**Cordless pool surface skimmer robot**

**Who and why**
- Owners of private pools up to 150 m² who are tired of netting leaves, hair and insects by hand.
- We are a consumer brand and have it made under contract: 20,000 a year.
- Factory cost aim: €110, for a shelf price of €399.

**What it must do**
- Skim by itself at 0.1 to 0.3 m/s for 7.5 hours on one charge, and cover the whole pool in that time.
- Hold at least 9 L of debris, up to 1.5 kg of wet leaves as lifted out, and catch particles down to 0.2 mm.
- Stay afloat even if those 1.5 kg bear as dead weight.
- Be emptied without tools.
- Start when set on the water; also obey a remote control.
- Turn away from walls. Where it does touch, it must not mark a liner or stick in a corner.
- Not run aground, going ahead, on steps up to 120 mm under the surface.

**Limits**
- Stowed size: 600 x 550 x 250 mm.
- Mass: 6.5 kg empty, so that one person can lift it over the coping.
- Supply: 11.1 V nominal, as in our other cordless pool tools. Propulsion rated at 35 W in total.
- Recharged overnight from a mains adapter that stays away from the water.

**Environment and safety**
- Summer-long sun, chlorinated or salt water.
- IP68 for everything electrical.
- Used with nobody in the pool. Nothing may turn once it is out of the water.
- One control must cut all drives, whatever the software does.

**Service**
- A drive unit can be replaced at a service desk without opening the sealed electronics.

**Design reasoning**

### What the pool asks for

Three cases size the robot. Afloat, leaves weigh little, but the basket and its catch must not upset the trim. Lifted out, the robot and 1.5 kg of wet leaves come to about 7 kg. Aground or in a corner, the drives push with all they have.

Coverage sets the mouth. At 0.1 m/s an opening of 0.223 m sweeps 0.223 × 0.1 × 27,000 s = 600 m² in 7.5 hours. That is four passes over 150 m², which leaves room for overlap.

### Two hulls with the basket between them

A single hull behind a basket is the obvious rival. In 600 mm of length, a 278 mm basket leaves 320 mm for the hull, so the basket hangs about 300 mm ahead of the lift. Each kilogram in it then pulls the bow down with 3 N·m. I put the basket between two hulls, near mid-length. Each hull is 85 mm wide and the channel between them 303 mm.

Sealed hulls would need a welded seam and a leak test on each side, and one crack would sink a side. The cost aim settles it: the hulls flood through keel holes, and closed-cell foam carries the robot. The water line should lie about 103 mm above the keels. Above it, two reserve floats of about 1.1 L each come to bear when a load presses the robot down.

One frame joins everything: both flanks, the basket's bay and a stern bridge for electronics and thrusters.

### Keeping leaves in

A plain scoop loses its catch whenever the robot stops or backs out of a corner. A paddle roller across the mouth pulls leaves in and bars the way out. Its tips reach 77 mm above the keels, so they dip 26 mm, and they clear the basket's sill by 14 mm.

The basket's mean inside section of about 600 cm² times 17.9 cm gives 10.7 L, less 0.6 L that the roller sweeps. Water leaves through 49 floor holes of 21 mm and eight slots in the rear wall, all behind 180 µm mesh. The handle pivots ahead of the centre of mass, so the mouth hangs upward on the way to the compost.

### Driving a roller that lifts out

A motor on the basket would need a cable or contacts across a wet, removable joint. The motor stays in the frame instead, in a sealed capsule, and turns the roller through two 16-tooth gears of module 1.5. The pinion lies straight below the roller's gear, so they part as the basket rises. A fork on the capsule catches the gear's hub and sets the centre distance.

A clump that resists with 5 N at the 29 mm tip needs 0.15 N·m. The gearmotor gives 0.2 at its rated 60 rpm, and 0.5 at its peak. At that peak the teeth carry 0.5 / 0.012 = 42 N. A jammed roller backs off, and stops after three tries.

### Thrust and steering

At 0.1 m/s, a 50 × 60 mm rudder in open water makes about 0.5 × 1000 × 0.1² × 0.003 = 0.015 N. Two fixed propellers, 216 mm apart, steer by their difference and turn the robot on the spot.

With 0.036 m² of wetted front and a drag coefficient of 1, 0.3 m/s takes about 1.6 N. At the rated 0.05 N·m and 55 mm pitch, each propeller gives at most 2π × 0.05 / 0.055 = 6 N. At 1,100 of the 1,900 rpm a third of that remains, 4 N for the pair.

The motors are potted and run flooded, so they need no shaft seals; this too serves the cost aim. The outlet guard carries the motor, and its arms reach forward to the motor's base and bear on the duct, so thrust astern can't tip the propeller into the bore.

Seven spokes alone would leave openings of up to 28 mm in the inlet guard, which a finger passes. Three rings between them leave gaps of 5.25 mm, 27 mm ahead of the blades. That keeps out even the 5.6 mm probe that stands for a small child's finger.

### Walls, corners and steps

Four ultrasonic sensors look ahead and to the corners. Where they miss a wall at a slant, 70 mm guide wheels with soft tyres touch first: they reach 244 mm from the centre line, the soft side strips 239 mm. Head-on, the hard bow touches first, 28 mm ahead of the wheels.

Against steps, two 20 mm rods slide down 54 mm in two clicks, to 42 mm below the keels, and meet the step before the hulls ride over it. Fixed fins of that depth would make the robot 268 mm high, over the limit, so the rods retract.

### Energy and the sealed box

Thruster power falls with the cube of speed: 17.5 × (1,100 / 1,900)³ = 3.4 W each. Roller, lights, sensors and controller add 4.2 W, 11 W in all. A bought 3S3P pack of 7.8 Ah at 11.1 V holds 87 Wh, and 95% of it lasts 7.5 hours. At 2 A it charges in about four hours plus the taper.

Pack and board share one box. Its lid closes on a silicone cord with ten screws and carries six M8 sockets, so the box stays shut once it is tested. Peak current is 2 × 3 + 1 + 0.5 = 7.5 A, behind a 10 A fuse. A latching button switches off the drive rail and the controller's supply, whatever the software does. Two electrodes under the box tell water from air.

The open cover lies over that button. A sealed magnetic switch on the bay's roof therefore cuts the drive rail, without the software, before the cover's front edge has risen 25 mm. It sits in the roller motor's lead and takes two free pins of its plug, so it needs no socket of its own.

No cable crosses a moving joint. The bow's sensors and light bar meet in one splitter, whose lead runs outside the starboard rod's socket, clear of the basket.

### Materials and moulds

At 20,000 a year nearly every shaped piece is moulded, which asks for even walls of about 2.5 mm and 1° of draft.

- **ASA** for frame, hulls, shell, ducts, rods and box, because it stands the sun.
- **PC** for cover, fascia, lenses and light guide.
- **PP** for the basket; glass-filled PP for propellers, guards and wheels.
- **Acetal** for roller bushes, roller gear and rod sockets, which slide.
- **TPE** for paddles, tyres and side strips, which must be soft.
- **316** for roller shaft, wheel pins and screws. The pinion is sintered stainless steel, which forms its teeth and flat without cutting.

Hulls, floats, strips, lenses, sockets and propellers are handed and need two moulds each. Ducts, guards, wheels and rods are drawn to fit both sides and need one.

### Building and servicing it

The tested box goes into the frame first. Then come the thrusters, roller drive, rods and hulls, the last screwed on from below. Reserve floats, leads and the cover's switch follow, then the shell with its fascia, basket and cover.

The cover swings 187.5° onto the stern deck and the basket lifts out by hand. Eight screws under the cover free the shell, and the bow's lead is unplugged beneath it. After that a thruster comes away by two screws and one plug.

### Check against the brief

- **150 m² and 0.1 to 0.3 m/s:** to be tested; four passes on paper.
- **7.5 hours:** to be tested. The sum comes out exactly there, with nothing spare for an ageing pack, so its nine cells must hold more than their present 2.6 Ah.
- **9 L:** met, about 10.1 L to the brim.
- **0.2 mm:** not met. The mesh holds back 180 µm, but the open slots and slits at the roller's bushes have no mesh. Soft lips must close them once the roller is in. How the lips let the 10.5 mm bushes through and leave the slots' lower jaws free to spring has to be worked out, and how tightly they seal has to be tested.
- **Afloat with 1.5 kg dead weight:** to be tested. The reserve floats' 2.2 L cover it, but I expect about 7° bow down with the roller under water, so it floats without skimming.
- **Emptied without tools:** met; cover and basket are opened and lifted by hand.
- **Self-start, remote control and turning from walls:** to be tested. The sensors need a wall above the water; at a flush edge only wheels and strips help. The remote's handset has yet to be designed.
- **No marks, no sticking:** to be tested, above all head-on, where the hard bow meets the wall. It needs a soft strip there, which isn't in the model yet.
- **Steps to 120 mm:** to be tested. Lowered rods reach 145 mm at the expected water line, but the owner must lower them. Whether that will do is still to be asked of the brand.
- **Size:** met, 535 × 488 × 226 mm over wheels and hinges, rods up, within 600 × 550 × 250 mm.
- **Mass:** met. The nominal figure is 5 kg; the pieces add up to about 5.6 kg, of 6.5 kg allowed.
- **11.1 V and 35 W:** met, 2 × 17.5 W.
- **Overnight charge:** met, 7.8 Ah / 2 A = 3.9 hours plus the taper. The robot is carried to its adapter, which the manual must keep away from the water.
- **Sun and pool water:** to be tested over a season.
- **IP68:** to be tested. The gearmotor's lip seal is the only one on a turning shaft. The thruster motors are specified to IPX8 only and the charge socket just as sealed; both must be ordered to IP68.
- **Nothing turns out of water:** to be tested with wet electrodes.
- **One control cuts all drives:** met by the button, and by the cover's switch while the open cover lies over the button. There is no separate emergency stop.
- **Drive unit replaced with the box shut:** met. The roller drive also needs the port hull and reserve float off, and the cover's switch, which sits in its lead, peeled from the bay's roof.
- **€110:** not costed; pieces, moulds and assembly must be priced before release. Flooded hulls, unsealed thruster shafts and shared moulds serve it.

The inlet guards' rings take 22% of the area that the spokes leave open. The thrust they cost and the hair they catch have to be tested. The rule that nobody swims while it runs must still stand in the manual.

The soft lips at the roller's bushes, the bow's soft strip and the remote's handset aren't in the model that follows. They must be made before release.

design.py (build123d, millimetres) builds the pieces and their assembly, and ends with product, the parts list, where each made piece names the folder of its shop programs. Its other words: bodies: what moves as one, the first standing still; joins: how the copies of a body hold; joints: a tree, each at 0 in the pose drawn; after: joints that move first; holds_by: the pair that keeps a setting, or hand, or load; loose: taken away before the rest moves; lifted: off the floor for this move; stops: copies that meet at the end of a range; couples: gears, screws, belts and cables; followers: pushed along until they touch; cables: drawn only; order: each copy with the way it comes from, and how far; show: about six seconds of the product at work; comes_out: pulls right out; in_place: wound, tied or threaded where it sits; yearly: how many are made in a year; spec: the ratings, loads, sizes and flows of such a product; drives: what moves each axis; tools: tool points with their payload. Part 1 of 3:

FILE: design.py
"""Cordless pool surface skimmer robot. The keels lie at z = 0, the bow points to -y, port is +x."""

import math
from bisect import bisect
from functools import cache
from itertools import accumulate

from build123d import *


SIDES = (1, -1)  # port, starboard
WALL, LEDGE_T = 2.5, 3  # of shell, frame and hulls; of the frame's rim, the cover's ledge and the guards' ears
DRAFT, SHUT_OFF = 1, 3  # of moulded walls; of edges along which the mould's halves shut on each other
COVE, RIB_COVE = 1.25, 0.7  # radii of the inside corners between walls, and at the roots of ribs and bosses

# The skins are steered by lines: at each height, the corners of a polygon inside which the skin runs smoothly.
SEAM_Z = 48  # where the hulls meet the frame
SEAM_OUTSIDE = [(149, -185), (151, -216), (162, -223), (174, -218), (196, -190), (219, -152), (230, -70), (236, 40), (237, 150), (235, 222), (222, 264), (185, 275), (153, 274)]
HULL_LINES = [  # port hull, from the cheek round stem, side and stern, and forward again along the channel
    (0, [(170, -66), (171, -80), (174, -84), (178, -82), (183, -70), (187, -44), (190, 0), (192, 60), (193, 135), (192, 190), (189, 213), (182, 218), (173, 215), (171, 195), (171, 130), (171, 40), (170, -30)]),
    (2, [(165, -112), (167, -127), (171, -132), (176, -129), (183, -116), (191, -88), (200, -36), (206, 46), (208, 140), (206, 202), (199, 231), (185, 237), (169, 234), (164, 210), (164, 130), (164, 14), (164, -68)]),
    (10, [(156, -160), (160, -182), (168, -188), (175, -183), (185, -164), (196, -130), (213, -62), (223, 40), (225, 148), (223, 213), (211, 248), (187, 257), (160, 254), (156, 222), (156, 130), (156, 0), (156, -108)]),
    (29, [(150, -181), (153, -209), (164, -216), (174, -211), (192, -186), (211, -148), (227, -70), (235, 40), (236, 150), (234, 221), (221, 263), (186, 273), (154, 272), (153, 231), (153, 130), (153, 0), (152, -120)]),
    (SEAM_Z, [*SEAM_OUTSIDE, (152, 232), (152, 130), (152, 0), (151, -120)])]
WAIST_Z = 123
FLANK_LINES = [  # port half of the frame, from the middle of the mouth to the middle of the transom
    (SEAM_Z, [(0, -60), (75, -60), (144, -60), (151, -120), *SEAM_OUTSIDE, (155, 235), (138, 238), (70, 238), (0, 238)]),
    (66, [(0, -78), (72, -78), (139, -78), (148, -130), (146, -187), (149, -218), (162, -223), (173, -217), (194, -189), (217, -151), (228, -70), (234, 40), (235, 150), (234, 222), (221, 263), (185, 274), (155, 272), (155, 235), (138, 238), (70, 238), (0, 238)]),
    (90, [(0, -112), (64, -112), (121, -112), (129, -152), (128, -192), (138, -223), (162, -223), (171, -214), (183, -185), (201, -147), (214, -70), (220, 40), (224, 150), (224, 217), (214, 255), (183, 265), (158, 263), (155, 235), (138, 239), (70, 239), (0, 239)]),
    (108, [(0, -149), (59, -149), (109, -149), (119, -171), (120, -198), (132, -226), (162, -223), (169, -212), (173, -182), (186, -143), (198, -70), (204, 40), (208, 150), (208, 209), (201, 242), (180, 251), (160, 250), (155, 235), (138, 240), (70, 240), (0, 240)]),
    (WAIST_Z, [(0, -183), (55, -183), (100, -183), (113, -192), (116, -208), (128, -229), (162, -223), (168, -210), (170, -181), (181, -141), (192, -70), (197, 40), (200, 150), (200, 206), (194, 235), (177, 242), (162, 243), (155, 235), (138, 241), (70, 241), (0, 241)])]
PIVOTS = (6, 17)  # at stem and stern the flank stands upright, so that the cores part there
BROW_LINE = [(0, -211, 135), (54, -211, 135), (97, -210, 135), (113, -214, 136), (121, -222, 136), (134, -232, 134)]  # the funnel under the bow
CREASE = [(0, -262, 156), (52, -261, 156), (92, -255, 156), (117, -249, 156), (132, -243, 155), (147, -237, 148), (165, -226, 137), (174, -210, 135), (182, -181, 135), (191, -141, 134), (199, -70, 133),
          (202, 40, 131), (203, 150, 130), (203, 206, 129), (197, 238, 129), (179, 246, 129), (162, 246, 129), (150, 246, 129), (135, 246, 129), (70, 246, 129), (0, 246, 129)]
RIM_H, SHADOW_GAP = 2.5, 0.2
RIM_CONE = (0.8, 146)  # the rims of frame and shell lie on a shallow cone that centres them: its inner ring's scale and height
DECK_Z = 218  # the deck's shape
DECK_LINES = [
    (176, [(0, -261), (51, -259), (90, -252), (114, -246), (129, -240), (143, -233), (160, -221), (170, -205), (179, -178), (188, -139), (196, -69), (199, 40), (200, 149), (199, 204), (193, 234), (176, 242), (159, 242), (147, 242), (132, 242), (69, 242), (0, 242)]),
    (206, [(0, -259), (50, -256), (87, -247), (109, -238), (122, -231), (135, -223), (151, -211), (162, -196), (172, -172), (183, -136), (191, -68), (194, 40), (195, 148), (194, 201), (187, 230), (172, 237), (155, 237), (144, 237), (129, 237), (68, 237), (0, 237)]),
    (216, [(0, -246), (48, -242), (82, -232), (103, -222), (116, -215), (129, -208), (144, -198), (154, -185), (163, -164), (171, -131), (177, -66), (181, 39), (182, 144), (181, 195), (175, 221), (162, 227), (146, 227), (136, 227), (122, 227), (65, 227), (0, 227)]),
    (DECK_Z, [(0, -200), (45, -200), (77, -197), (97, -193), (110, -189), (122, -185), (137, -181), (148, -173), (153, -155), (155, -125), (157, -62), (158, 38), (158, 136), (158, 184), (154, 207), (144, 212), (131, 212), (122, 212), (110, 212), (60, 212), (0, 212)])]

# Thread-forming screws ST 2.9 in moulded bosses
SCREW_D, SCREW_L, LONG_SCREW_L, SCREW_HEAD = 2.9, 9.5, 13, (5.5, 2.4)
PILOT, CLEAR, BOSS, BOSS_H = 2.3, 3.3, 6.6, 10
SEAT = 2.5  # plastic under a screw's head in a well

# Frame
CHANNEL_X = 151.5  # half the width between the hulls
BAY_FRONT, BAY_REAR, BAY_R = -152, 138, 6
MOUTH_X, MOUTH_FRONT, MOUTH_R = 117, -208, 34
BRIDGE_Z = 88  # underside of the stern bridge
ROOF_Z = 196  # top of the bay, on which the basket hangs
ROOF_GATE_Y, GATE_RELIEF = 132.5, (10, 1)  # the frame's rear gate, and width and depth of the groove under the basket's flange that clears it
BRIDGE_DRAINS = [(x, y) for x in (-70, 0, 70) for y in (150, 226)]
LIP_MARK_X = 64  # two notches in the bow's lip
SCOOP = [(-92, 52), (-94, 67), (-55, 66), (15, 57), (15, 52)]  # finger scoop over the side strip, as y and z
SCOOP_DEPTH, SCOOP_WALL = 5, 2
TIE_Y, TIE_H, TIE_T = (-70, 40), 7, 2.4  # ribs from the bay to each flank, which also hold the floats down
LUG_ROOT_X, LUG_SWEEP = 148, (6.5, 0, 0, 0)  # the arms of the lugs for the hulls' screws; the foremost one passes ahead of the roller drive
TIE_GUSSET_X = 159  # under each tie a gusset runs down the bay's wall

# Hulls
KEEL_HOLES = [(x, -150 + 54 * k) for k, x in enumerate((169, 173, 175, 176, 177, 177, 177, 175))]
WELLS, DRAINS = KEEL_HOLES[::2], KEEL_HOLES[1::2]  # every other hole takes a screw
WELL_D, WELL_WALL, DRAIN_D, SPIGOT_H = 6, 2, 5, 1.5
PEG_AT, PEG_D, PEG_Z, PEG_WALL = (162, 259), 14.5, 9, 2.4
LIGHT_ARC, LIGHT_W = [(199, -128), (218, 15), (222, 179)], 9.5  # side light, seen from below
LENS_EDGE = [(-140, 22.5), (-100, 19.8), (-50, 18.4), (20, 19.3), (110, 21.2), (190, 21)]  # as y and z: the lens's feather edge is cut back inside the hull
LENS_GATE_AT, LENS_GATE_POCKET = (LIGHT_ARC[-1][0], 183), 7  # a pocket, half the wall deep, inside the hull clears the gate on the lens's aft end
LIGHT_Z, LED_W, LED_T = (2, 32), 7, 3
STRIP_Y, STRIP_H, STRIP_LIP, STRIP_PROUD, STRIP_IN = (-148, 252), 6.5, 1.5, 2.6, 6.5
STRIP_WEDGE = [(-94, SEAM_Z + 1), (-91, 41), (25, SEAM_Z + 1)]  # the strip widens under the scoop
HOOK_IN, HOOK_H = WALL + 1.2, 3  # its rib behind the hull's wall
FLOAT_Z, FLOAT_INNER, FLOAT_GAP = 6, 156, 0.5  # the float's underside, its inner side, and its play in the hull
FLOAT_Y = (-206, -190, -174, -160, -130, -90, -20, 90, 206)  # its stations; the last one sets the trim
FLOAT_LINES = [  # from its shoulder up: z, and the outer side at each station
    (40, (170, 172, 180, 201, 212, 218, 224, 228, 226)), (66, (169, 171, 179, 200, 211, 218, 224, 228, 226)), (80, (171, 179, 188, 195, 204, 211, 217, 222, 221)),
    (96, (168, 173, 179, 184, 192, 199, 206, 211, 211)), (108, (166, 169, 173, 177, 185, 191, 198, 203, 203)), (WAIST_Z, (165, 166, 168, 172, 178, 184, 190, 194, 194))]
FLOAT_RIB_Y, FLOAT_NOTCH, FLOAT_RELIEF = (-70, 40, 148), (-156, -101, 65), (190, 29)  # ribs under it; y, y and z of the roller drive's room; x and z of the side light's
RESERVE_INNER, RESERVE_Y, RESERVE_WIDEST = 152.6, (-130, -90, -20, 80, 185), 138  # the reserve float over it: its inner side, its stations and its parting
RESERVE_LINES = [  # z, its front end as x and y, and the outer side at each station
    (WAIST_Z, (165, -194), (177, 183, 188, 192, 193)), (RESERVE_WIDEST, (171, -196), (185, 190, 194, 196, 197)), (190, (166, -186), (181, 186, 190, 192, 193)),
    (205, (165, -168), (175, 180, 183, 186, 186)), (213, (162, -140), (164, 168, 171, 173, 173))]

# Guide wheels
WHEEL_AT, WHEEL_Z, WHEEL_D, WHEEL_H = (209, -199), 49, 70, 12
RIM_D, RIM_BORE, RIM_T, SPOKES, SPOKE_T, SPOKE_H, HUB_D = 66, 56, 3, 8, 2.2, 9, 13
TREADS = 12
AXLE_D, AXLE_HEAD, AXLE_SEAT_Z, AXLE_TAP, AXLE_WASHER = 8, (11, 2), 45, 8, (3.2, 7, 0.5)
AXLE_L = WHEEL_Z + WHEEL_H + 0.5 - AXLE_SEAT_Z
ARM_Z, ARM_R, ARM_L, ARM_SWEEP, ARM_SPREAD = 39.5, 9, 41, -4, 10  # it leans forward by the sweep, and widens toward the hull

# Anti-stranding rods
ROD_AT, ROD_D, ROD_Z, ROD_TOP, ROD_STEP = (131, -194), 20, 12, 202, 27
ROD_MARK_Z, ROD_MARK_D = 35, 6
ROD_FLAT, ROD_POCKET, ROD_TRAVEL = 6.5, 12, 2 * ROD_STEP  # flat and pockets at the back
DETENT_Z, SOCKET_Z, SOCKET_D, SOCKET_T = 143, 132, 26.6, 4
SLEEVE_D = 25.4  # under the socket, it takes the knocks on the rod
SOCKET_SCREWS = [(100, -191), (106, -172)]
PLUNGER_D, PLUNGER_L, PLUNGER_BALL, PLUNGER_STROKE, PLUNGER_GAP = 5, 12, 3, 0.9, 0.2
STOP_SEAT = 13  # from the rod's axis to the stop screw's head

# Top shell, fascia and cover
COVER_X, COVER_FRONT, COVER_REAR, COVER_R, COVER_T, REBATE_R = 146, -172, 150, 20, 3, 0.5
HATCH_X, HATCH_FRONT, HATCH_REAR = 132, -160, 140
SHELL_SCREWS = [(side * x, y) for side in SIDES for x, y in ((139, -100), (139, 8), (139, 116), (70, -166))]
CUP_D, CUP_BORE = 11, 7.2
GRIP_W, GRIP_FRONT, GRIP_Z = 50, -192, 205  # finger pocket ahead of the cover
HINGE_X, HINGE_Y, HINGE_Z, HINGE_R, HINGE_T, HINGE_PIN, COVER_OPEN = 98, 154, 222, 4, 4, (3, 12), 187.5  # open, it lies on the stern deck
PANE_T, COVER_POSTS = 2.2, [(113, 124), (120, -134)]  # the cover's middle; its posts keep the basket down
MAGNETS, MAGNET_D, MAGNET_H = [(side * 42, -166) for side in SIDES], 6, 2
SWITCH_MAGNET, SWITCH_AT, COVER_SWITCH = (139, -46), (144, -46), (14, 26, 12)  # the switch on the bay's roof stops the drives when the cover opens, which then lies over the button
FASCIA_LINE = [(110, 150), (125, 161), (134, 172), (135, 186), (128, 196), (110, 201), (60, 206), (0, 208)]  # as x and z
FASCIA_SCREWS, FASCIA_LUG_Z = [(side * 40, -230) for side in SIDES], 186
LAND_X, LAND_BACK, LAND_Z, LAND_T, LAND_GAP = (129.5, 138), -225, (172, 200), 2, 0.1  # a land of the shell behind each end of the fascia, which takes a push on it
GUIDE_LINE, GUIDE_W = [(80, 173), (75, 198), (0, 201)], 4  # the light bar's foot, corner and middle
GUIDE_POST = (2.8, -252.5, -244)  # a post behind each foot to hold it by, one of which takes the gate: diameter, and y of root and tip
SENSOR_FACE, SENSOR_D, SENSOR_L = (27, 1.2), 16, 15
CORNER_SENSOR = ((154.5, -225, 171), 41, 16)  # place, degrees outward, degrees upward
BOW_SENSOR = ((101, -247.5, 177), 15, 15)
POD_D = 31
SPLITTER, SPLITTER_Z, SPLITTER_EAR = (36, 25), 159, 2.5  # it joins the bow's five leads, and hangs on the fascia's screws
SENSOR_PORTS, LIGHT_PORT = [(-6.5, 176), (6.5, 176)], (0, 165)  # in its ends, as y from its middle and z

# Basket
BASKET_WALL = 2.4
BASKET_LINES = [(18, 107, -102, 119), (21, 112, -117, 125), (28, 114, -125, 127), (66, 114.7, -146, 127.7), (ROOF_Z + 3, 117, -148, 130)]  # z, half width, front, rear
BASKET_FRONT_R, BASKET_REAR_R, BASKET_FLANGE = 8, 30, 9
LIP_Z, LINTEL_Z = 66, 159  # the basket's mouth
HOLE_D, HOLE_PITCH, HOLE_COUNT, HOLE_MIDDLE = 21, 30, (7, 7), 10
SLOTS, SLOT_W, SLOT_PITCH, SLOT_Z = 8, 12, 21, (38, 118)  # in the rear wall
MESH_T, MESH_LAP = 0.3, 4  # woven to 180 micron; drawn as plain sheet
BAIL_Y, BAIL_Z, BAIL_X, BAIL_BAR, BAIL_REACH, BAIL_PIN = -50, ROOF_Z + 7, 120, (4.4, 8), 104, (4, 8)  # handle; it pivots ahead of the basket's centre of mass, so that the mouth hangs upward
BAIL_PIN_HEAD, BAIL_EYE = (7, 2.4), 4.4  # the pins' heads lie inside the basket's lugs, so that the handle can't spring off; the lugs' eyes clear the pins' lips

# Paddle roller and its drive
ROLLER_Y, ROLLER_Z, ROLLER_R = -126, 106, 29
PADDLE_WHEELS, PADDLE_PITCH, PADDLES, PADDLE_T, PADDLE_HUB = 7, 31.5, 6, 2.4, 15
HEX_AF, HEX_HALF, JOURNAL_D, JOURNAL_FLAT = 8, 111.5, 6, 2.2  # the shaft
BUSH_SEAT_X, BUSH_D, BUSH_FLANGE = 116.5, 10.5, (15, 1.5)
BUSH_BARB, BUSH_MOUTH, LEAD_IN = 0.35, 12, 0.8  # the slots into which the bushes snap; the chamfers of hexagon and paddles
SLIT_DROP, SLIT_W, SLIT_END = 10, 1.5, 10  # a slit under each slot frees its lower jaw: below the roller's axis, width, and end behind the axis
MODULE, TEETH, BACKLASH, GEAR_X, GEAR_W = 1.5, 16, 0.3, 118.5, 6
GEAR_HUB, FORK_PLAY, FORK_T, FORK_GAP = (10, 4), 0.15, 2.2, 0.8  # the gear's hub runs in a fork of the capsule, which sets the centre distance
FORK_RAMP = (4, 20)  # the prongs' tips slope, and steer the gear past them as the basket is lowered: height and angle
PINION_HUB, SET_SCREW_Z = (9, 4.5), -2  # the hub's diameter and length, and its screw's place behind the teeth
CLIP_D, CLIP_T, CLIP_OD = 4, 0.7, 9  # E-clip DIN 6799
SHAFT_ENDS = (-121, 130.5)
DRIVE_Z = ROLLER_Z - MODULE * TEETH  # the pinion lies straight below, so that the gears part when the basket is lifted
CAPSULE_X, CAPSULE_L, CAPSULE_BORE, CAPSULE_WALL, CAPSULE_FLOOR, CAPSULE_EAR = 130, 55, 25.4, 2, 7.5, 19.5
EAR_X, EAR_T = 154.5, 3
MOTOR_SEAT_R = 0.3  # all that the gearmotor leaves free in the corner of its seat
POT_X, POT_D, POT_Z, ROLLER_LEAD = 49.5, 7, (16.5, 23.5), 3  # the cup in which the motor's lead is potted
CAP_SEAL, CAP_SEAT, CAP_SCREW_Y, COLLAR = (26, 1.5), (28.4, 2.5), 18.8, (32.6, 10)  # the cap's O-ring and its seat, its screws, and the collar that takes them
CHEEK_Y, CHEEK_T, CHEEK_Z = 14.6, 2.2, (-4, 30)  # they keep fingers out of the gears
GEARMOTOR_D, GEARMOTOR_L, GEARMOTOR_PCD, GEARMOTOR_PILOT, GEARMOTOR_SHAFT = 25, 40, 17, (7, 2.5), 20
GEARMOTOR_FLAT, FLAT_RAMP, DOG = 11.5, 1, (5.5, 3, 4)  # the flat ends in a ramp short of the seal; the head and length of the two screws that key the motor
SEAL_D, SEAL_W, SEAL_X = 8, 2, 1.5  # lip seal 4 x 8 x 2, and how deep it lies
MOTOR_SHAFT_D, MOTOR_FLAT = 4, 1.5  # all three motors; the flat's distance from the axis

# Thrusters: their pieces share an origin in the middle of the duct's front end
DUCT_X, DUCT_Y, DUCT_Z, DUCT_L = 108, 154, 43, 92
DUCT_R, DUCT_BORE = (40.5, 42, 42.5), (37.5, 39.5)
SADDLE_X, SADDLE_Y, SADDLE_WALL, SADDLE_COVE = 26, (12, 80), 2.4, 1
SADDLE_SCREWS, SADDLE_PINS, SADDLE_PIN_D = [(21, 17), (21, 75)], [(0, 13.2), (0, 78.8)], 4  # each duct takes its outboard pair of screws, beside the box
SADDLE_FOOT = 36  # ribs that steady it against the bridge
TONGUE_L, TONGUE_D, TONGUE_R = 53, 3, 39.2
INLET_L, INLET_R, INLET_SPOKES, INLET_HUB, INLET_NOSE = 13, (33.5, 36), 7, 13, 4
INLET_RINGS = (12.75, 20, 27.25)  # they leave gaps of 5.25, too narrow for a child's finger
OUTLET_L, OUTLET_ARMS, FINGER_RING_R = 3.5, 4, 26  # arms and ring
OUTLET_PLAY = 0.1  # the arms reach forward to the motor's base and bear on the bore, so that thrust astern can't tip the propeller into it
GUARD_SCREWS, GUARD_EAR, GUARD_BOSS = [(side * 15, 41) for side in SIDES], 7.4, (5.8, 9.5)  # as x and z: two along the duct hold each guard by its ears
THRUSTER_Y, THRUSTER_D, THRUSTER_BASE, THRUSTER_L, THRUSTER_SHAFT, THRUSTER_PCD = 60, 28, 7, 29, 12, 16  # the motor
LEAD_X, LEAD_Y, LEAD_HOLE = 19, 56.5, 12  # the holes in duct and bridge pass the lead's plug
PROP_D, PROP_PITCH, PROP_BLADES, PROP_HUB, PROP_L, BLADE_T = 73, 55, 3, 12, 17, 2

# Electronics box: its pieces share an origin on z = 0 under its middle
BOX_Y, BOX_Z, BOX_TOP, BOX_X, BOX_HALF, BOX_R, BOX_WALL = 188, 98, 158, 112.5, 35.5, 9, 2.5
BOX_FLANGE, FLANGE_T, LID_T = 11, 4, 3
CORD_D, GROOVE_W, GROOVE_H, GROOVE_OUT, GROOVE_R = 2.5, 3.3, 1.9, 1.2, 0.4
LID_SCREWS = [(x, side * 42.5) for side in SIDES for x in (-90, -30, 30, 90)] + [(side * 119.5, 0) for side in SIDES]
BOX_FEET = [(x, y) for x in (-28, 28) for y in (-22, 22)]
ELECTRODES, ELECTRODE_Z, ELECTRODE_L, TAG = [(-58, -10), (-42, -10)], BOX_Z - 2, 8, (8, 13, 0.5)  # the solder tag's ring, reach and thickness
TURRET, PANEL_Z = (80, 34, 9), DECK_Z - 2.5  # its top lies under the deck, so that the open cover clears the cap
PORT_X, PORT_Y = 98, {"thruster": 19, "roller or bow": 0, "light": -19}  # sealed sockets in the lid, three on each side
PORTS = [(side * PORT_X, y) for y in PORT_Y.values() for side in SIDES]
PORT_THREAD, PANEL_THREAD = 10, 12  # of these sockets, and of the charge socket and the button
SEAL_CORD, SEAL_SEAT = 1.5, (1.9, 1.15)  # their O-rings, and the width and depth of the seats, which their flanges close
ELECTRODE_SEAL, ELECTRODE_SEAT = (4, 1.2), (7, 0.9)  # the O-ring under an electrode's head, and its seat
SOCKET_X, BUTTON_X, VENT_X = -17, 17, 55
ON_TURRET = [(SOCKET_X, 0), (BUTTON_X, 0)]
BATTERY, BATTERY_Z, CRADLE_X = (200, 56, 20), 107, (-84, 0, 84)
PAD, PAD_R, POSTS = (14, 54, 3), 3, [(x, y) for x in (-84, 84) for y in (-24, 24)]
BOARD, BOARD_R, BOARD_Z, BOARD_HOLES = (128, 58, 1.6), 3, 134, [(x, y) for x in (-44, 44) for y in (-24, 24)]
# Leads that can reach each other's headers differ in series or in ways, so that none can be swapped
PLUG_SERIES = {"VH": (55, 9, 3.96, 3.9), "XH": (55, 6.4, 2.5, 5), "PH": (58, 4.8, 2, 3.9)}  # JST, at the board's ends: x of the row of pins, height, pitch, and width beyond the pins
PLUG_END, POWER_PLUG_Y = 67, -21.5  # where their leads leave; the battery's plug
PLUGS = {"port thruster": (1, 13, "XH", 3), "starboard thruster": (-1, 13, "XH", 3), "roller": (1, 0, "XH", 4), "bow": (-1, 0, "XH", 4), "port light": (1, -10, "PH", 2),
         "starboard light": (-1, -13, "PH", 2), "electrodes": (-1, -23, "PH", 3), "battery": (1, POWER_PLUG_Y, "VH", 3)}  # side, y, series, ways
POWER_PLUG_X, _, POWER_PITCH, _ = PLUG_SERIES["VH"]
UPRIGHT_PLUG, BUTTON_PLUG = (7.4, 5.8, 10), (5.9, 4.5, 8)  # JST XH under the charge socket, JST PH under the button
VENT, DESICCANT = (10, 0.3), (40, 30, 5)

# Units as sold
PORT_FLANGE, PORT_FACE, PORT_TAIL, PORT_NUT = (16, 3), 9, 8, (13, 2.5)
M8_THREAD, M8_DEEP, M8_CORE, M8_GRIP, M8_L = 8, 6, 5.4, (10, 6), 20  # M8 A circular connectors, IEC 61076-2-104
JACK_FLANGE, JACK_MOUTH, JACK_L, JACK_TAG, PANEL_NUT = (18, 2), (6.3, 10), 14, (2.2, 0.4, 4.5), (14, 3)
BUTTON_HEAD, BUTTON_D, BUTTON_TRAVEL, BUTTON_L, BUTTON_TAB = (18, 1.5), 9, 1.5, 18, (0.5, 2.2, 5)
PAN_HEADS = {2.5: (5, 2.1), 3: (5.6, 2.4), 4: (8, 3.1), SCREW_D: SCREW_HEAD}


# ---------------------------------------------------------------- skins

def level(z, line):
    return [Vector(x, y, z) for x, y in line]


def whole(half):
    """A ring from its port half."""
    return [*half, *(Vector(-p.X, p.Y, p.Z) for p in half[-2:0:-1])]


def faired(rings, count):
    """Rings at even steps on the smooth skin that the given ones steer; it starts on the first and ends on the last."""
    degree = min(3, len(rings) - 1)
    spans = len(rings) - degree
    tracks = [Edge.make_bspline(track, [0] * degree + list(range(spans + 1)) + [spans] * degree, degree).geom_adaptor() for track in zip(*rings)]

    def ring_at(share):
        return [Vector(track.Value(share * spans)) for track in tracks]

    fine = [ring_at(k / 40) for k in range(41)]
    run = [0, *accumulate(sum((q - p).length for p, q in zip(a, b)) for a, b in zip(fine, fine[1:]))]
    spots = [(min(bisect(run, s), 40) - 1, s) for s in (run[-1] * k / (count - 1) for k in range(count))]
    return [ring_at((i + (s - run[i]) / (run[i + 1] - run[i])) / 40) for i, s in spots]


def finer(ring):
    """The same line, steered by twice as many corners."""
    return [q for a, b, c in zip(ring[-1:] + ring, ring, ring[1:] + ring) for q in ((a + b * 6 + c) / 8, (b + c) / 2)]


def inset(rings, depth, flat=False):
    """The rings of a skin that lies depth further in. With flat, each corner keeps its height; those of the first and last ring always do."""
    rings, moved = [finer(ring) for ring in rings], []
    for k, ring in enumerate(rings):
        under, over, n = rings[max(k - 1, 0)], rings[min(k + 1, len(rings) - 1)], len(ring)
        moved.append([])
        for i, p in enumerate(ring):
            out = (ring[(i + 1) % n] - ring[i - 1]).cross(over[i] - under[i]).normalized()
            across = Vector(out.X, out.Y)
            way = across / (across.length * max(across.length, 0.4)) if flat else across if k in (0, len(rings) - 1) else out
            moved[-1].append(p - way * depth)
    return moved


def raised(ring, by):
    return [p + Vector(0, 0, by) for p in ring]


def laid_at(z, ring, size=1):
    return [Vector(p.X * size, p.Y * size, z) for p in ring]


def closed(ring):
    """The line that a ring steers. It starts near the ring's end, out of sight."""
    ring = ring[-len(ring) // 9:] + ring[:-len(ring) // 9]
    return Wire(Edge.make_bspline(ring, range(len(ring) + 1), 3, periodic=True))


def skinned(*runs):
    """A solid lofted through runs of rings, with a crease where two runs meet."""
    sides = [face for run in runs for face in Shell.make_loft([closed(ring) for ring in run]).faces()]
    return Solid(Shell([Face(closed(runs[0][0])), *sides, Face(closed(runs[-1][-1]))])).fix()


@cache
def hull_body(depth=0):
    """The port hull, or what lies depth inside its skin."""
    rings = faired([level(*line) for line in HULL_LINES], 12)
    if depth:
        rings = inset(rings, depth)
        rings[0], rings[-1] = raised(rings[0], depth), raised(rings[-1], 1)
    return skinned(rings)


def seam_ring(z, depth):
    """The port hull's rim, moved in by depth and set at the height z."""
    rim = level(z, HULL_LINES[-1][1])
    return inset([rim, raised(rim, 1)], depth, flat=True)[0]


@cache
def frame_rings(depth=0):
    """The frame's rings from seam to waist, and from waist to crease."""
    flank = faired([level(*line) for line in FLANK_LINES], 11)
    for i in PIVOTS:
        spot = flank[0][i - 1] + flank[0][i] * 4 + flank[0][i + 1]
        for ring in flank:
            ring[i] = laid_at(ring[i].Z, [(spot - ring[i - 1] - ring[i + 1]) / 4])[0]
    crease = [Vector(p) for p in CREASE]
    brow = [Vector(p) for p in BROW_LINE] + [(w + c) / 2 for w, c in zip(flank[-1], crease)][len(BROW_LINE):]
    rings = [whole(ring) for ring in flank + faired([flank[-1], brow, crease], 5)[1:]]
    if depth:
        rings = inset(rings, depth, flat=True)[:-1] + inset(rings, depth * LEDGE_T / WALL, flat=True)[-1:]
        rings[0] = raised(rings[0], -1)
    return rings[:len(flank)], rings[len(flank) - 1:]


@cache
def frame_body(depth=0):
    """The frame as if it were solid from side to side, or what lies depth inside its skin."""
    flank, flare = frame_rings(depth)
    if depth:
        return skinned(flank, flare, [flare[-1], laid_at(DECK_Z, flare[-1], 1.01)])
    rim = raised(flare[-1], RIM_H)
    return skinned(flank, flare, [flare[-1], rim], [rim, laid_at(RIM_CONE[1], rim, RIM_CONE[0])])


@cache
def deck_rings(depth=0):
    """The top shell's rings from its rim to the deck."""
    rim = raised([Vector(p) for p in CREASE], RIM_H + SHADOW_GAP)
    rings = inset(faired([whole(ring) for ring in (rim, *(level(*line) for line in DECK_LINES))], 13), depth)
    rings[-1] = raised(rings[-1], -depth)
    return rings


@cache
def deck_body(depth=0):
    """The top shell as if it were solid, or what lies depth inside its skin."""
    rings = deck_rings(depth)
    return skinned([laid_at(WAIST_Z - 10, rings[0]), rings[0]], rings)


def deck_skin():
    """The top shell's wall; its rim follows the frame's cone."""
    outer, inner = deck_rings(), deck_rings(WALL)
    slopes = [q - p for p, q in zip(outer[0], laid_at(RIM_CONE[1] + SHADOW_GAP, outer[0], RIM_CONE[0]))]
    rim = [p + slope * (WALL / math.hypot(slope.X, slope.Y)) for p, slope in zip(outer[0], slopes)]
    return skinned([*inner[:0:-1], rim], [rim, outer[0]], outer)


# ---------------------------------------------------------------- features that many pieces have

def tan(degrees):
    return math.tan(math.radians(degrees))


def peg(start, end, d, draft=DRAFT):
    """A round boss or hole, d across at its start, that narrows by the draft toward its end."""
    way = Vector(end) - Vector(start)
    plane = Plane(start, z_dir=way)
    return Solid.make_cone(d / 2, d / 2 - way.length * tan(draft), way.length, plane) if draft else Solid.make_cylinder(d / 2, way.length, plane)


def pegs(spots, z0, z1, d, draft=DRAFT):
    """The same, upright, at each spot."""
    return [peg((x, y, z0), (x, y, z1), d, draft) for x, y in spots]


def drafted(sketch, z0, z1, draft=DRAFT):
    """The sketch at the height z0, drawn up or down to z1 with draft."""
    faces = [Pos(0, 0, z0) * (face if face.normal_at().Z * (z1 - z0) > 0 else -face) for face in sketch.faces()]
    return Part([Solid.extrude_taper(face, (0, 0, z1 - z0), draft) if draft else Solid.extrude(face, (0, 0, z1 - z0)) for face in faces])


def block(xs, ys, r, z0, z1, draft=DRAFT):
    """A drafted block between those x and y, with corners of radius r."""
    with BuildSketch() as outline:
        with Locations((sum(xs) / 2, sum(ys) / 2)):
            RectangleRounded(abs(xs[1] - xs[0]), abs(ys[1] - ys[0]), r) if r else Rectangle(abs(xs[1] - xs[0]), abs(ys[1] - ys[0]))
    return drafted(outline.sketch, z0, z1, draft)


def end_edges(solid, end):
    """The edges round its top (-1) or its bottom (0)."""
    return solid.faces().sort_by(Axis.Z)[end].outer_wire().edges()


def rounded(solid, end, r):
    """The same solid with those edges rounded."""
    return solid.solid().fillet(r, end_edges(solid, end))


def inside_corners(part):
    """The edges at which two faces of a piece meet in a sharp inside corner."""
    sides = {}
    for face in part.faces():
        for edge in face.edges():
            sides.setdefault(edge, []).append((face.normal_at(edge @ 0.5), edge % 0.5))
    return ShapeList(edge for edge, ((normal, way), *other) in sides.items() if other and normal.cross(other[0][0]).dot(way) < -0.5)


def cove_along(room, edge, r, sink=0.05):
    """What rounds one curved edge of a hollow to the radius r; its flanks sink a little into both walls."""
    faces = [face for face in room.faces() if edge in face.edges()]

    def section(point):
        a, b = (face.normal_at(point) for face in faces)
        middle, centre = (a + b).normalized(), point - (a + b) * ((r - sink) / (1 + a.dot(b)))
        ends, back = [centre + a * r, centre + b * r], point + middle * r / 2
        return Wire([Edge.make_three_point_arc(ends[0], centre + middle * r, ends[1]), Edge.make_line(ends[1], back), Edge.make_line(back, ends[0])])
    return Solid.make_loft([section(edge @ (k / 12)) for k in range(13)])


def span(half, middle=0):
    return middle - half, middle + half


def across(outline, x0, x1):
    """An outline in y and z, drawn along x."""
    return Solid.extrude(Face(Wire.make_polygon([(x0, y, z) for y, z in outline])), (x1 - x0, 0, 0))


def mirrored(spots):
    return [(side * x, y) for side in SIDES for x, y in spots]


def with_mirror(shape):
    return [shape, shape.mirror(Plane.YZ)]


def starboard(part):
    with BuildPart() as other:
        add(part.mirror(Plane.YZ))
    return other.part


def facing(spot, outward, upward, side=1):
    """The plane in which a sensor's face lies."""
    a, b = math.radians(outward), math.radians(upward)
    return Plane((side * spot[0], *spot[1:]), x_dir=(math.cos(a), side * math.sin(a), 0), z_dir=(side * math.sin(a) * math.cos(b), -math.cos(a) * math.cos(b), math.sin(b)))


def flatted(d, flat):
    """A circle with a flat on its +x side."""
    with BuildSketch() as outline:
        Circle(d / 2)
        with Locations((flat + d / 2, 0)):
            Rectangle(d, d, mode=Mode.SUBTRACT)
    return outline.sketch


# ---------------------------------------------------------------- frame

def bay(grow=0, z0=SEAM_Z - 2):
    """The basket's bay and the mouth ahead of it."""
    top, lean = ROOF_Z - WALL + grow, (z0 - SEAM_Z + 2) * tan(DRAFT)
    bay_out, mouth_out = grow - lean, grow - lean + (WAIST_Z - SEAM_Z) * tan(DRAFT)
    with BuildPart() as room:
        add(block(span(CHANNEL_X + bay_out), (BAY_FRONT - bay_out, BAY_REAR + bay_out), BAY_R + bay_out, z0, top))
        add(block(span(MOUTH_X + mouth_out), (MOUTH_FRONT - mouth_out, 0), MOUTH_R + mouth_out, z0, top))
        fillet(inside_corners(room.part), COVE + WALL - grow)
        fillet(end_edges(room.part, -1), COVE + grow)
    return room.part


def tunnel(grow=0):
    """The room for the ducts under the stern bridge."""
    return rounded(block(span(CHANNEL_X + grow), (0, 300), 0, SEAM_Z - 2, BRIDGE_Z + grow), -1, COVE + grow)


def basket_outline(half, front, rear, grow=0):
    with BuildSketch() as outline:
        with Locations((0, (front + rear) / 2)):
            Rectangle(2 * (half + grow), rear - front + 2 * grow)
        fillet(outline.vertices().group_by(Axis.Y)[-1], BASKET_REAR_R + grow)
        fillet(outline.vertices().group_by(Axis.Y)[0], BASKET_FRONT_R + grow)
    return outline.sketch


def seam_prism(depth, z0, z1):
    return Solid.extrude(Face(closed(seam_ring(z0, depth))), (0, 0, z1 - z0))


def drive_notch(grow=0):
    """The arch in the bay's port wall through which the roller drive reaches."""
    r, ear = CAPSULE_BORE / 2 + CAPSULE_WALL + 1 + grow, CAPSULE_EAR + 4.5 + grow
    arch = peg((CHANNEL_X - 6, ROLLER_Y, DRIVE_Z), (CHANNEL_X + 12, ROLLER_Y, DRIVE_Z), 2 * r, 0)
    return arch + block((CHANNEL_X - 6, CHANNEL_X + 12), span(ear, ROLLER_Y), 0, DRIVE_Z + grow, SEAM_Z - 2, -SHUT_OFF - 0.5)


def wheel_room(grow=0):
    """The notch in the flank in which the guide wheel runs."""
    with BuildSketch() as outline:
        SlotCenterPoint((WHEEL_AT[0] + 20, WHEEL_AT[1]), WHEEL_AT, WHEEL_D + 5 + 2 * grow)
    return drafted(outline.sketch, SEAM_Z - 1, WHEEL_Z + WHEEL_H + 3 + grow)


def under_tie(y, width):
    """The room under one of the flank's ties; it opens downward."""
    return block((TIE_GUSSET_X, 250), span(width / 2, y), 0, WAIST_Z, SEAM_Z - 5, -SHUT_OFF)


def duct_spots(spots):
    return [(side * DUCT_X + x, DUCT_Y + y) for side in SIDES for x, y in spots]


def box_spots(spots):
    return [(x, BOX_Y + y) for x, y in spots]


DRIVE_SCREWS = [(EAR_X, ROLLER_Y + side * CAPSULE_EAR) for side in SIDES]
THRUSTER_SCREWS = mirrored([(DUCT_X + x, DUCT_Y + y) for x, y in SADDLE_SCREWS])


@cache
def make_frame():
    """Bow beam, both flanks, the basket's bay and the stern bridge in one moulding."""
    floor_z, roof_under = BRIDGE_Z + WALL, ROOF_Z - WALL
    scoop = across(SCOOP, CHANNEL_X + 50, 250) - seam_prism(SCOOP_DEPTH, SEAM_Z, WAIST_Z)
    scoop_back = block((CHANNEL_X + 50, 250), (SCOOP[1][0] - SCOOP_WALL, SCOOP[-1][0] + SCOOP_WALL), 0, BRIDGE_Z, SEAM_Z - 2, 0.5) - seam_prism(SCOOP_DEPTH + SCOOP_WALL, SEAM_Z - 4, WAIST_Z)
    with BuildPart() as walls:
        add([bay(WALL), tunnel(WALL)])
        fillet(inside_corners(walls.part), COVE)
        add([tie for y in TIE_Y for tie in with_mirror(block((CHANNEL_X, 210), span(TIE_T / 2, y), 0, WAIST_Z + TIE_H, SEAM_Z - 2, -0.5))])
        fillet(inside_corners(walls.part), RIB_COVE)
        add([cut for y in TIE_Y for cut in with_mirror(under_tie(y, 10))], mode=Mode.SUBTRACT)
    with BuildPart() as room:
        add(frame_body(WALL))
        add(walls.part, mode=Mode.SUBTRACT)
        fillet(room.edges().filter_by_position(Axis.Y, BOX_Y, 300).filter_by_position(Axis.Z, floor_z - 0.1, floor_z + 0.1).sort_by(SortBy.LENGTH)[-1], COVE)  # at the transom's foot
        brow = room.edges().filter_by_position(Axis.Y, MOUTH_FRONT - 2 * WALL, ROD_AT[1]).filter_by_position(Axis.X, -MOUTH_X, MOUTH_X).filter_by_position(Axis.Z, WAIST_Z, CREASE[0][2] - 10)
        cheeks = [room.edges().sort_by_distance((side * (MOUTH_X + CHANNEL_X) / 2, BAY_FRONT - WALL, BRIDGE_Z))[0] for side in SIDES]
        add([cove_along(room.part, edge, COVE) for edge in [*brow, *cheeks]], mode=Mode.SUBTRACT)  # where the funnel meets the walls of mouth and bay
        add(with_mirror(scoop_back), mode=Mode.SUBTRACT)
        # arms from the channel's walls to the lugs for the hulls' screws
        with BuildSketch(mode=Mode.PRIVATE) as arms:
            for (x, y), sweep_ahead in zip(WELLS, LUG_SWEEP):
                SlotCenterPoint(((x + LUG_ROOT_X) / 2, y - sweep_ahead / 2), (x, y), TIE_T)
        add(with_mirror(drafted(arms.sketch, SEAM_Z - 2, SEAM_Z + BOSS_H - 1, 0.5)), mode=Mode.SUBTRACT)
        # a sleeve for each rod, tied to the mouth's corner
        with BuildSketch(mode=Mode.PRIVATE) as sleeve:
            with Locations(ROD_AT):
                Circle(SLEEVE_D / 2)
                Rectangle(SLEEVE_D / 2 + 4, 1.8, rotation=math.degrees(math.atan2(ROD_AT[1] - MOUTH_FRONT - MOUTH_R, ROD_AT[0] - MOUTH_X + MOUTH_R)), align=(Align.MAX, Align.CENTER))
        add(with_mirror(drafted(sleeve.sketch, SOCKET_Z - 0.4, SEAM_Z + 10, -0.5)), mode=Mode.SUBTRACT)
    with BuildPart() as frame:
        add(frame_body())
        add(bay(WALL + 0.5, RIM_CONE[1] - 4))
        add(room.part, mode=Mode.SUBTRACT)
        add(pegs(mirrored(WELLS), SEAM_Z, SEAM_Z + BOSS_H, BOSS + 0.4) + pegs(mirrored(WELLS), SEAM_Z, SEAM_Z - SPIGOT_H, BOSS + 0.4, 5))
        add(bay() + tunnel(), mode=Mode.SUBTRACT)
        # bosses for the shell, the rod sockets and the roller drive, and rings that take the box's feet
        roof_screws = SHELL_SCREWS + mirrored(SOCKET_SCREWS)
        add(pegs(roof_screws, roof_under + 1, ROOF_Z - BOSS_H, BOSS) + pegs(box_spots(BOX_FEET), floor_z - 1, floor_z + SPIGOT_H, BOSS + 4.4))
        fillet(frame.edges(Select.NEW), RIB_COVE)
        add(pegs(DRIVE_SCREWS, DRIVE_Z - 1, DRIVE_Z + BOSS_H, BOSS + 0.4))
        # the basket's opening, with ways for the roller and its gear
        with BuildSketch(mode=Mode.PRIVATE) as hatch:
            add(basket_outline(*BASKET_LINES[-1][1:], 0.7))
            with Locations((0, ROLLER_Y)):
                RectangleRounded(2 * HEX_HALF + 2, 2 * ROLLER_R + 4, 2)
                RectangleRounded(2 * SHAFT_ENDS[1] + 3, MODULE * TEETH + 6, 3)
        # notches for the side strip and the guide wheel, and the rod's hole
        port = [scoop + block((CHANNEL_X + 50, 250), (STRIP_Y[0] - 0.2, STRIP_Y[1] + 0.2), 0, SEAM_Z - 1, SEAM_Z + STRIP_H, 0),
                wheel_room(), *pegs([ROD_AT], SEAM_Z + 10, SOCKET_Z, ROD_D + 2, 0.5),
                block(span(0.6, LIP_MARK_X), (-270, CREASE[1][1] + 3), 0, 150, 165, 0)]
        add([cut for shape in port for cut in with_mirror(shape)] + [drive_notch(), drafted(hatch.sketch, roof_under - 1, ROOF_Z + 1, 0)], mode=Mode.SUBTRACT)
        pilots = pegs(mirrored(WELLS), SEAM_Z - 2, SEAM_Z + BOSS_H, PILOT, 0) + pegs(roof_screws, ROOF_Z - BOSS_H, ROOF_Z, PILOT, 0) + pegs(DRIVE_SCREWS, DRIVE_Z, DRIVE_Z + BOSS_H - 2, PILOT, 0)
        in_floor = [(THRUSTER_SCREWS + box_spots(BOX_FEET), CLEAR), (duct_spots(SADDLE_PINS), SADDLE_PIN_D + 0.3), (BRIDGE_DRAINS, DRAIN_D), (box_spots(ELECTRODES), 8), (mirrored([(DUCT_X + LEAD_X + 2, DUCT_Y + LEAD_Y)]), LEAD_HOLE)]
        add(pilots + [hole for spots, d in in_floor for hole in pegs(spots, BRIDGE_Z - 1, floor_z, d, 0)], mode=Mode.SUBTRACT)
        add(pegs(box_spots(BOX_FEET), floor_z, floor_z + 2, BOSS + 0.4, -5), mode=Mode.SUBTRACT)
    return frame.part


# ---------------------------------------------------------------- hulls

def light_prism(width, draft=DRAFT):
    """The side light's outline, drawn down through the hull's bilge."""
    with BuildSketch() as outline:
        with BuildLine(mode=Mode.PRIVATE) as line:
            ThreePointArc(*LIGHT_ARC)
        SlotArc(line.edge(), width)
    return drafted(outline.sketch, LIGHT_Z[1], LIGHT_Z[0], draft)


def wheel_arm(depth=0):
    """The arm under the guide wheel, or what lies depth inside it."""
    r, root = ARM_R - depth, depth - ARM_L
    tip = r / math.sin(math.radians(ARM_SPREAD))
    with BuildSketch() as outline:
        Polygon((tip, 0), (root, (tip - root) * tan(ARM_SPREAD)), (root, (root - tip) * tan(ARM_SPREAD)), align=None)
        fillet(outline.vertices().sort_by(Axis.X)[-1], r)
    return drafted(Pos(*WHEEL_AT) * Rot(0, 0, ARM_SWEEP) * outline.sketch, SEAM_Z + bool(depth), ARM_Z + depth, 3)


@cache
def make_port_hull():
    well_floor = SEAM_Z - SPIGOT_H - SEAT
    with BuildPart() as hull:
        add(hull_body())
        add([wheel_arm(), *pegs([PEG_AT], PEG_Z, SEAM_Z, PEG_D, -0.5)])
        with BuildPart(mode=Mode.PRIVATE) as room:
            add(hull_body(WALL))
            add([wheel_arm(PEG_WALL), *pegs([PEG_AT], PEG_Z + PEG_WALL, SEAM_Z + 1, PEG_D - 2 * PEG_WALL, -0.5)])
            # screw wells, the wheel's boss, and ribs under the float
            add(pegs(WELLS, SEAM_Z, -1, WELL_D + 2 * WELL_WALL, -0.5) + pegs([WHEEL_AT], WHEEL_Z + 1, ARM_Z, 2 * ARM_R - 2, -DRAFT), mode=Mode.SUBTRACT)
            add([block((CHANNEL_X - 5, LIGHT_ARC[0][0] + 1), span(1.1, y), 0, -1, FLOAT_Z, 0.6) for y in FLOAT_RIB_Y], mode=Mode.SUBTRACT)
        add(room.part, mode=Mode.SUBTRACT)
        add(pegs([WHEEL_AT], WHEEL_Z, SEAM_Z - 1, HUB_D, 0))
        add([light_prism(LIGHT_W + 0.8), across(STRIP_WEDGE, CHANNEL_X + 50, 250), *pegs(DRAINS, -1, 12, DRAIN_D, 0)], mode=Mode.SUBTRACT)
        add(pegs([LENS_GATE_AT], SEAM_Z, 0, LENS_GATE_POCKET, 0.5)[0] & hull_body(WALL / 2), mode=Mode.SUBTRACT)
        add(pegs(WELLS, well_floor, -1, WELL_D, -0.5) + pegs(WELLS, SEAM_Z - SPIGOT_H, SEAM_Z + 1, BOSS + 0.4, -5) + pegs([WHEEL_AT], AXLE_SEAT_Z, WHEEL_Z, AXLE_D + 0.1, 0) + pegs([WHEEL_AT], ARM_Z - 1, AXLE_SEAT_Z - SEAT, 8.6, 3), mode=Mode.SUBTRACT)
        add(pegs([*WELLS, WHEEL_AT], ARM_Z, SEAM_Z, CLEAR, 0), mode=Mode.SUBTRACT)
    return hull.part


def make_starboard_hull():
    return starboard(make_port_hull())


@cache
def make_port_lens():
    with BuildPart() as lens:
        add(light_prism(LIGHT_W + 0.5))
        add(hull_body(), mode=Mode.INTERSECT)
        add([hull_body(WALL), across([*LENS_EDGE, (LENS_EDGE[-1][0], SEAM_Z), (LENS_EDGE[0][0], SEAM_Z)], CHANNEL_X, 250)], mode=Mode.SUBTRACT)
    return lens.part


def make_starboard_lens():
    return starboard(make_port_lens())


@cache
def make_port_led_strip():
    """A potted flexible strip, as it lies on the lens"""
    with BuildPart() as strip:
        add(light_prism(LED_W, 0))
        add(hull_body(WALL + 0.1), mode=Mode.INTERSECT)
        add(hull_body(WALL + LED_T), mode=Mode.SUBTRACT)
    return strip.part


def make_starboard_led_strip():
    return starboard(make_port_led_strip())


@cache
def make_port_strip():
    """The rubbing strip that the hull's screws clamp in the seam."""
    low, top = SEAM_Z - 10, SEAM_Z + STRIP_H
    with BuildPart() as strip:
        add(Solid.make_loft([closed(seam_ring(z, -proud)) for z, proud in ((SEAM_Z - STRIP_LIP, 1.6), ((SEAM_Z - STRIP_LIP + top) / 2, STRIP_PROUD), (top, 1))]))
        add(seam_prism(-0.1, low, SEAM_Z), mode=Mode.SUBTRACT)
        add(seam_prism(1.6, low, SEAM_Z + 2) & across([(y, z + 0.1) for y, z in STRIP_WEDGE], CHANNEL_X + 50, 250))
        add(seam_prism(HOOK_IN, SEAM_Z - HOOK_H, SEAM_Z + 1))
        add(seam_prism(STRIP_IN, low - 1, top + 1), mode=Mode.SUBTRACT)
        add(block((CHANNEL_X + 52, 248), STRIP_Y, 0, low, top + 1, 0), mode=Mode.INTERSECT)
    return strip.part


def make_starboard_strip():
    return starboard(make_port_strip())

@cache
def make_port_float():
    """Closed-cell foam. The hull floods through its keel holes, so the floats carry the robot: level, with the water line at z = 103,
    37 over the basket's lip and 26 over the paddles' tips"""
    (shoulder, _), (top, _), (notch_front, notch_rear, notch_z) = FLOAT_LINES[0], FLOAT_LINES[-1], FLOAT_NOTCH
    (light_front, light_rear), room = (LIGHT_ARC[k][1] for k in (0, -1)), (CHANNEL_X - 20, 250)
    with BuildPart() as foam:
        add(hull_body(WALL + FLOAT_GAP) & block(room, (-250, FLOAT_Y[-1] + 1), 0, shoulder, FLOAT_Z))
        # it stands back from the side light, and leaves a way for its lead
        add(block((FLOAT_RELIEF[0], 250), (light_front - 7, 300), 0, 0, FLOAT_RELIEF[1]) - hull_body(WALL + LED_T + 1), mode=Mode.SUBTRACT)
        add(block((FLOAT_RELIEF[0] + 6, 260), (light_rear, 300), 0, 0, FLOAT_RELIEF[1]), mode=Mode.SUBTRACT)
        for z, xs in FLOAT_LINES:
            lean = (z - shoulder) * tan(0.6)
            ys = [FLOAT_Y[0] + lean, *FLOAT_Y[1:-1], FLOAT_Y[-1] - lean]
            with BuildSketch(Plane.XY.offset(z)):
                Polygon(*zip(xs, ys), (FLOAT_INNER + lean, ys[-1]), (FLOAT_INNER + lean, ys[0]), align=None)
        loft(ruled=True)
        add(block(room, (notch_front, notch_rear), 0, top + 1, notch_z, 0.6), mode=Mode.SUBTRACT)
        # it is pushed over the hull's wells; the frame's lugs come down the slots and hold it there
        add(pegs(WELLS, SEAM_Z, 0, WELL_D + 2 * WELL_WALL + 0.1, -0.5), mode=Mode.SUBTRACT)
        add([block((room[0], x + 5), span(6, y), 3, top + 1, SEAM_Z, 0.6) for x, y in WELLS], mode=Mode.SUBTRACT)
        add([block((room[0], TIE_GUSSET_X + 1), span(4, y), 1, top + 1, SEAM_Z + 12, 0.6) for y in TIE_Y], mode=Mode.SUBTRACT)  # slots for the ties' gussets
    return foam.part


def make_starboard_float():
    return starboard(make_port_float())


@cache
def make_port_reserve_float():
    """Closed-cell foam between the bay and the shell. It lies above the water line, and bears when a load or a wave presses the robot down"""
    top = RESERVE_LINES[-1][0]
    with BuildPart() as foam:
        for z, front, xs in RESERVE_LINES:
            lean = abs(z - RESERVE_WIDEST) * tan(DRAFT)
            ys = [*RESERVE_Y[:-1], RESERVE_Y[-1] - lean]
            with BuildSketch(Plane.XY.offset(z)):
                Polygon(front, *zip(xs, ys), (RESERVE_INNER + lean, ys[-1]), (RESERVE_INNER + lean, front[1]), align=None)
        loft(ruled=True)
        # it straddles the frame's ties, and leaves a way for the roller motor's lead
        add([block((CHANNEL_X, 250), span(TIE_T / 2 + 0.6, y), 0, WAIST_Z - 1, WAIST_Z + TIE_H + 1) for y in TIE_Y], mode=Mode.SUBTRACT)
        add([block((CHANNEL_X - 9, RESERVE_INNER + 10), span(8, ROLLER_Y + 2), 3, RESERVE_WIDEST, z, -DRAFT) for z in (WAIST_Z - 1, top + 1)], mode=Mode.SUBTRACT)
    return foam.part


def make_starboard_reserve_float():
    return starboard(make_port_reserve_float())


# ---------------------------------------------------------------- guide wheels and rods

@cache
def make_wheel():
    with BuildPart() as wheel:
        with BuildSketch(Plane.XZ):
            Polygon((RIM_BORE / 2 + 0.1, 0), (RIM_D / 2, 0), (RIM_D / 2 - 0.1, RIM_T), (RIM_BORE / 2 + 0.1, RIM_T), align=None)
        revolve()
        add(peg((0, 0, 0), (0, 0, WHEEL_H), HUB_D))
        with BuildSketch(mode=Mode.PRIVATE) as spokes:
            with PolarLocations(RIM_D / 4 + 1, SPOKES):
                Rectangle(RIM_D / 2 - 6, SPOKE_T)
        add(drafted(spokes.sketch, 0, SPOKE_H))
        add(peg((0, 0, 0), (0, 0, WHEEL_H), AXLE_D + 0.25, -0.5), mode=Mode.SUBTRACT)
        chamfer(wheel.edges().filter_by(GeomType.CIRCLE).group_by(Axis.Z)[-1].sort_by(SortBy.RADIUS)[0], 0.5)
    return wheel.part


def make_tyre():
    """Moulded over the wheel's spokes, which it closes at the top."""
    top = WHEEL_H - 1
    with BuildPart() as tyre:
        with BuildSketch(Plane.XZ) as section:
            Polygon((RIM_BORE / 2 + 0.1, RIM_T), (WHEEL_D / 2, RIM_T), (WHEEL_D / 2 - 0.2, top), (HUB_D / 2 - 1, top), (HUB_D / 2 - 1, SPOKE_H), (RIM_BORE / 2 - 0.1, SPOKE_H), align=None)
            fillet(section.vertices().group_by(Axis.Y)[-1].sort_by(Axis.X)[-1], 2.5)
        revolve()
        with PolarLocations(WHEEL_D / 2 + 0.3, TREADS):
            with Locations((0, 0, (RIM_T + WHEEL_H) / 2)):
                Box(2, 2, 2 * WHEEL_H, rotation=(40, 0, 0), mode=Mode.SUBTRACT)
        add(make_wheel(), mode=Mode.SUBTRACT)
    return tyre.part


def make_wheel_pin():
    with BuildPart() as pin:
        with BuildSketch(Plane.XZ) as section:
            Polygon((0, 0), (AXLE_D / 2 - 0.4, 0), (AXLE_D / 2, 0.4), (AXLE_D / 2, AXLE_L), (AXLE_HEAD[0] / 2, AXLE_L), (AXLE_HEAD[0] / 2, AXLE_L + AXLE_HEAD[1]), (0, AXLE_L + AXLE_HEAD[1]), align=None)
            chamfer(section.vertices().group_by(Axis.X)[-1].sort_by(Axis.Y)[-1], 0.5)
        revolve()
        add([peg((0, 0, 0), (0, 0, AXLE_TAP), 3, 0), peg((0, 0, 0), (0, 0, AXLE_TAP + 2), 2.5, 0)], mode=Mode.SUBTRACT)  # M3
    return pin.part


def rod_section(d, flat):
    """Round, with a flat at the back that keeps the rod from turning."""
    return flatted(d, flat).rotate(Axis.Z, 90)


@cache
def make_rod():
    """On its own axis, at its height in the robot."""
    r, web = ROD_D / 2, 2.5
    stop_low, stop_high = DETENT_Z - SCREW_D / 2, DETENT_Z + ROD_TRAVEL + SCREW_D / 2
    with BuildPart() as rod:
        with BuildSketch(Plane.XY.offset(ROD_Z)):
            add(rod_section(ROD_D, ROD_FLAT))
        extrude(amount=ROD_TOP - ROD_Z)
        chamfer(rod.edges().filter_by(GeomType.CIRCLE), 1)
        lean = (r + 1) * tan(DRAFT)
        add(across([(0, ROD_Z), (r + 1, ROD_Z + lean), (r + 1, ROD_TOP - lean), (0, ROD_TOP), (-r - 1, ROD_TOP - lean), (-r - 1, ROD_Z + lean)], -ROD_D, ROD_D), mode=Mode.INTERSECT)
        # pockets from the back; the stop screw runs in the top one
        pitch = (stop_low - ROD_Z - web) / 4
        pockets = [(ROD_Z + web + k * pitch, ROD_Z + (k + 1) * pitch) for k in range(4)] + [(stop_low, stop_high)]
        with BuildSketch(mode=Mode.PRIVATE) as section:
            Polygon((-ROD_POCKET / 2, r), (0.3 - ROD_POCKET / 2, 3 - r), (ROD_POCKET / 2 - 0.3, 3 - r), (ROD_POCKET / 2, r), align=None)
            fillet(section.vertices().group_by(Axis.Y)[0], ROD_POCKET / 2 - 1)
        add([drafted(section.sketch, 0, ROD_TOP, 0) & across([(ROD_FLAT, z0), (ROD_FLAT, z1), (-r, z1 - lean), (-r, z0 + lean)], -r, r) for z0, z1 in pockets], mode=Mode.SUBTRACT)
        fillet(inside_corners(rod.part), COVE)
        add([peg((0, -r - 0.5, z), (0, 1.5 - r, z), ROD_MARK_D, 8) for z in range(ROD_MARK_Z, ROD_MARK_Z + 2 * ROD_STEP, ROD_STEP)], mode=Mode.SUBTRACT)
        # 120 degree dimples for the plunger's ball
        deep = PLUNGER_BALL / 2 / math.sin(math.radians(60)) - PLUNGER_BALL / 2 + PLUNGER_STROKE - PLUNGER_GAP
        add([peg((0, -r - 0.5, z), (0, deep - r - 0.1, z), 2 * (deep + 0.5) * tan(60), 60) for z in range(DETENT_Z, DETENT_Z + ROD_TRAVEL + 1, ROD_STEP)], mode=Mode.SUBTRACT)
    return rod.part


@cache
def make_port_rod_socket(tapped=PLUNGER_D):
    """On the rod's axis, at its height in the robot"""
    top, screws = ROOF_Z + SOCKET_T, [(x - ROD_AT[0], y - ROD_AT[1]) for x, y in SOCKET_SCREWS]
    lean = (top + 1 - SOCKET_Z) * tan(0.5)
    with BuildPart() as socket:
        with BuildSketch(Plane.XY.offset(ROOF_Z)):
            with BuildSketch(mode=Mode.PRIVATE) as ends:
                Circle(SOCKET_D / 2 + COVE + 0.5)
                with Locations(*screws):
                    Circle(5)
            make_hull(ends.edges())
        extrude(amount=SOCKET_T)
        add(drafted(rod_section(SOCKET_D, ROD_FLAT + 3.3), ROOF_Z, SOCKET_Z, 0.5))
        fillet(inside_corners(socket.part), COVE)
        add([peg((0, 2 - ROD_D / 2, DETENT_Z), (0, -19, DETENT_Z), PLUNGER_D + 4.6), peg((0, ROD_FLAT, DETENT_Z), (0, STOP_SEAT, DETENT_Z), BOSS)])
        fillet(inside_corners(socket.part), RIB_COVE)
        add(drafted(rod_section(ROD_D + 0.3 + 2 * lean, ROD_FLAT + 0.15 + lean), top + 1, SOCKET_Z - 0.1, 0.5), mode=Mode.SUBTRACT)
        add([peg((0, 0, DETENT_Z), (0, -20, DETENT_Z), tapped, 0), peg((0, 0, DETENT_Z), (0, STOP_SEAT, DETENT_Z), PILOT, 0), *pegs(screws, ROOF_Z, top, CLEAR, 0)], mode=Mode.SUBTRACT)
    return socket.part


def make_starboard_rod_socket(tapped=PLUNGER_D):
    return starboard(make_port_rod_socket(tapped))


# ---------------------------------------------------------------- top shell, fascia and cover

def fascia_prism(gap=0):
    """The fascia's outline, drawn aft through the bow with draft."""
    def outline(y, less):
        half = [Vector(x * (1 - less / 135), y, 180 + (z - 180) * (1 - less / 24)) for x, z in FASCIA_LINE]
        line = [*half, *(Vector(-p.X, y, p.Z) for p in half[-2::-1])]
        return Wire([Edge.make_spline(line), Edge.make_line(line[-1], line[0])])
    return Solid.make_loft([outline(-275, gap - 0.7), outline(-215, gap + 0.5)], ruled=True)


def behind_fascia_ends():
    """The room in which the shell's two lands lie; the fascia's notch stops at it."""
    return [block((side * (LAND_X[0] - 2), side * (LAND_X[1] + 2)), (-250, -210), 0, *span(21, 180), 0) & deck_body(WALL + LAND_GAP) for side in SIDES]
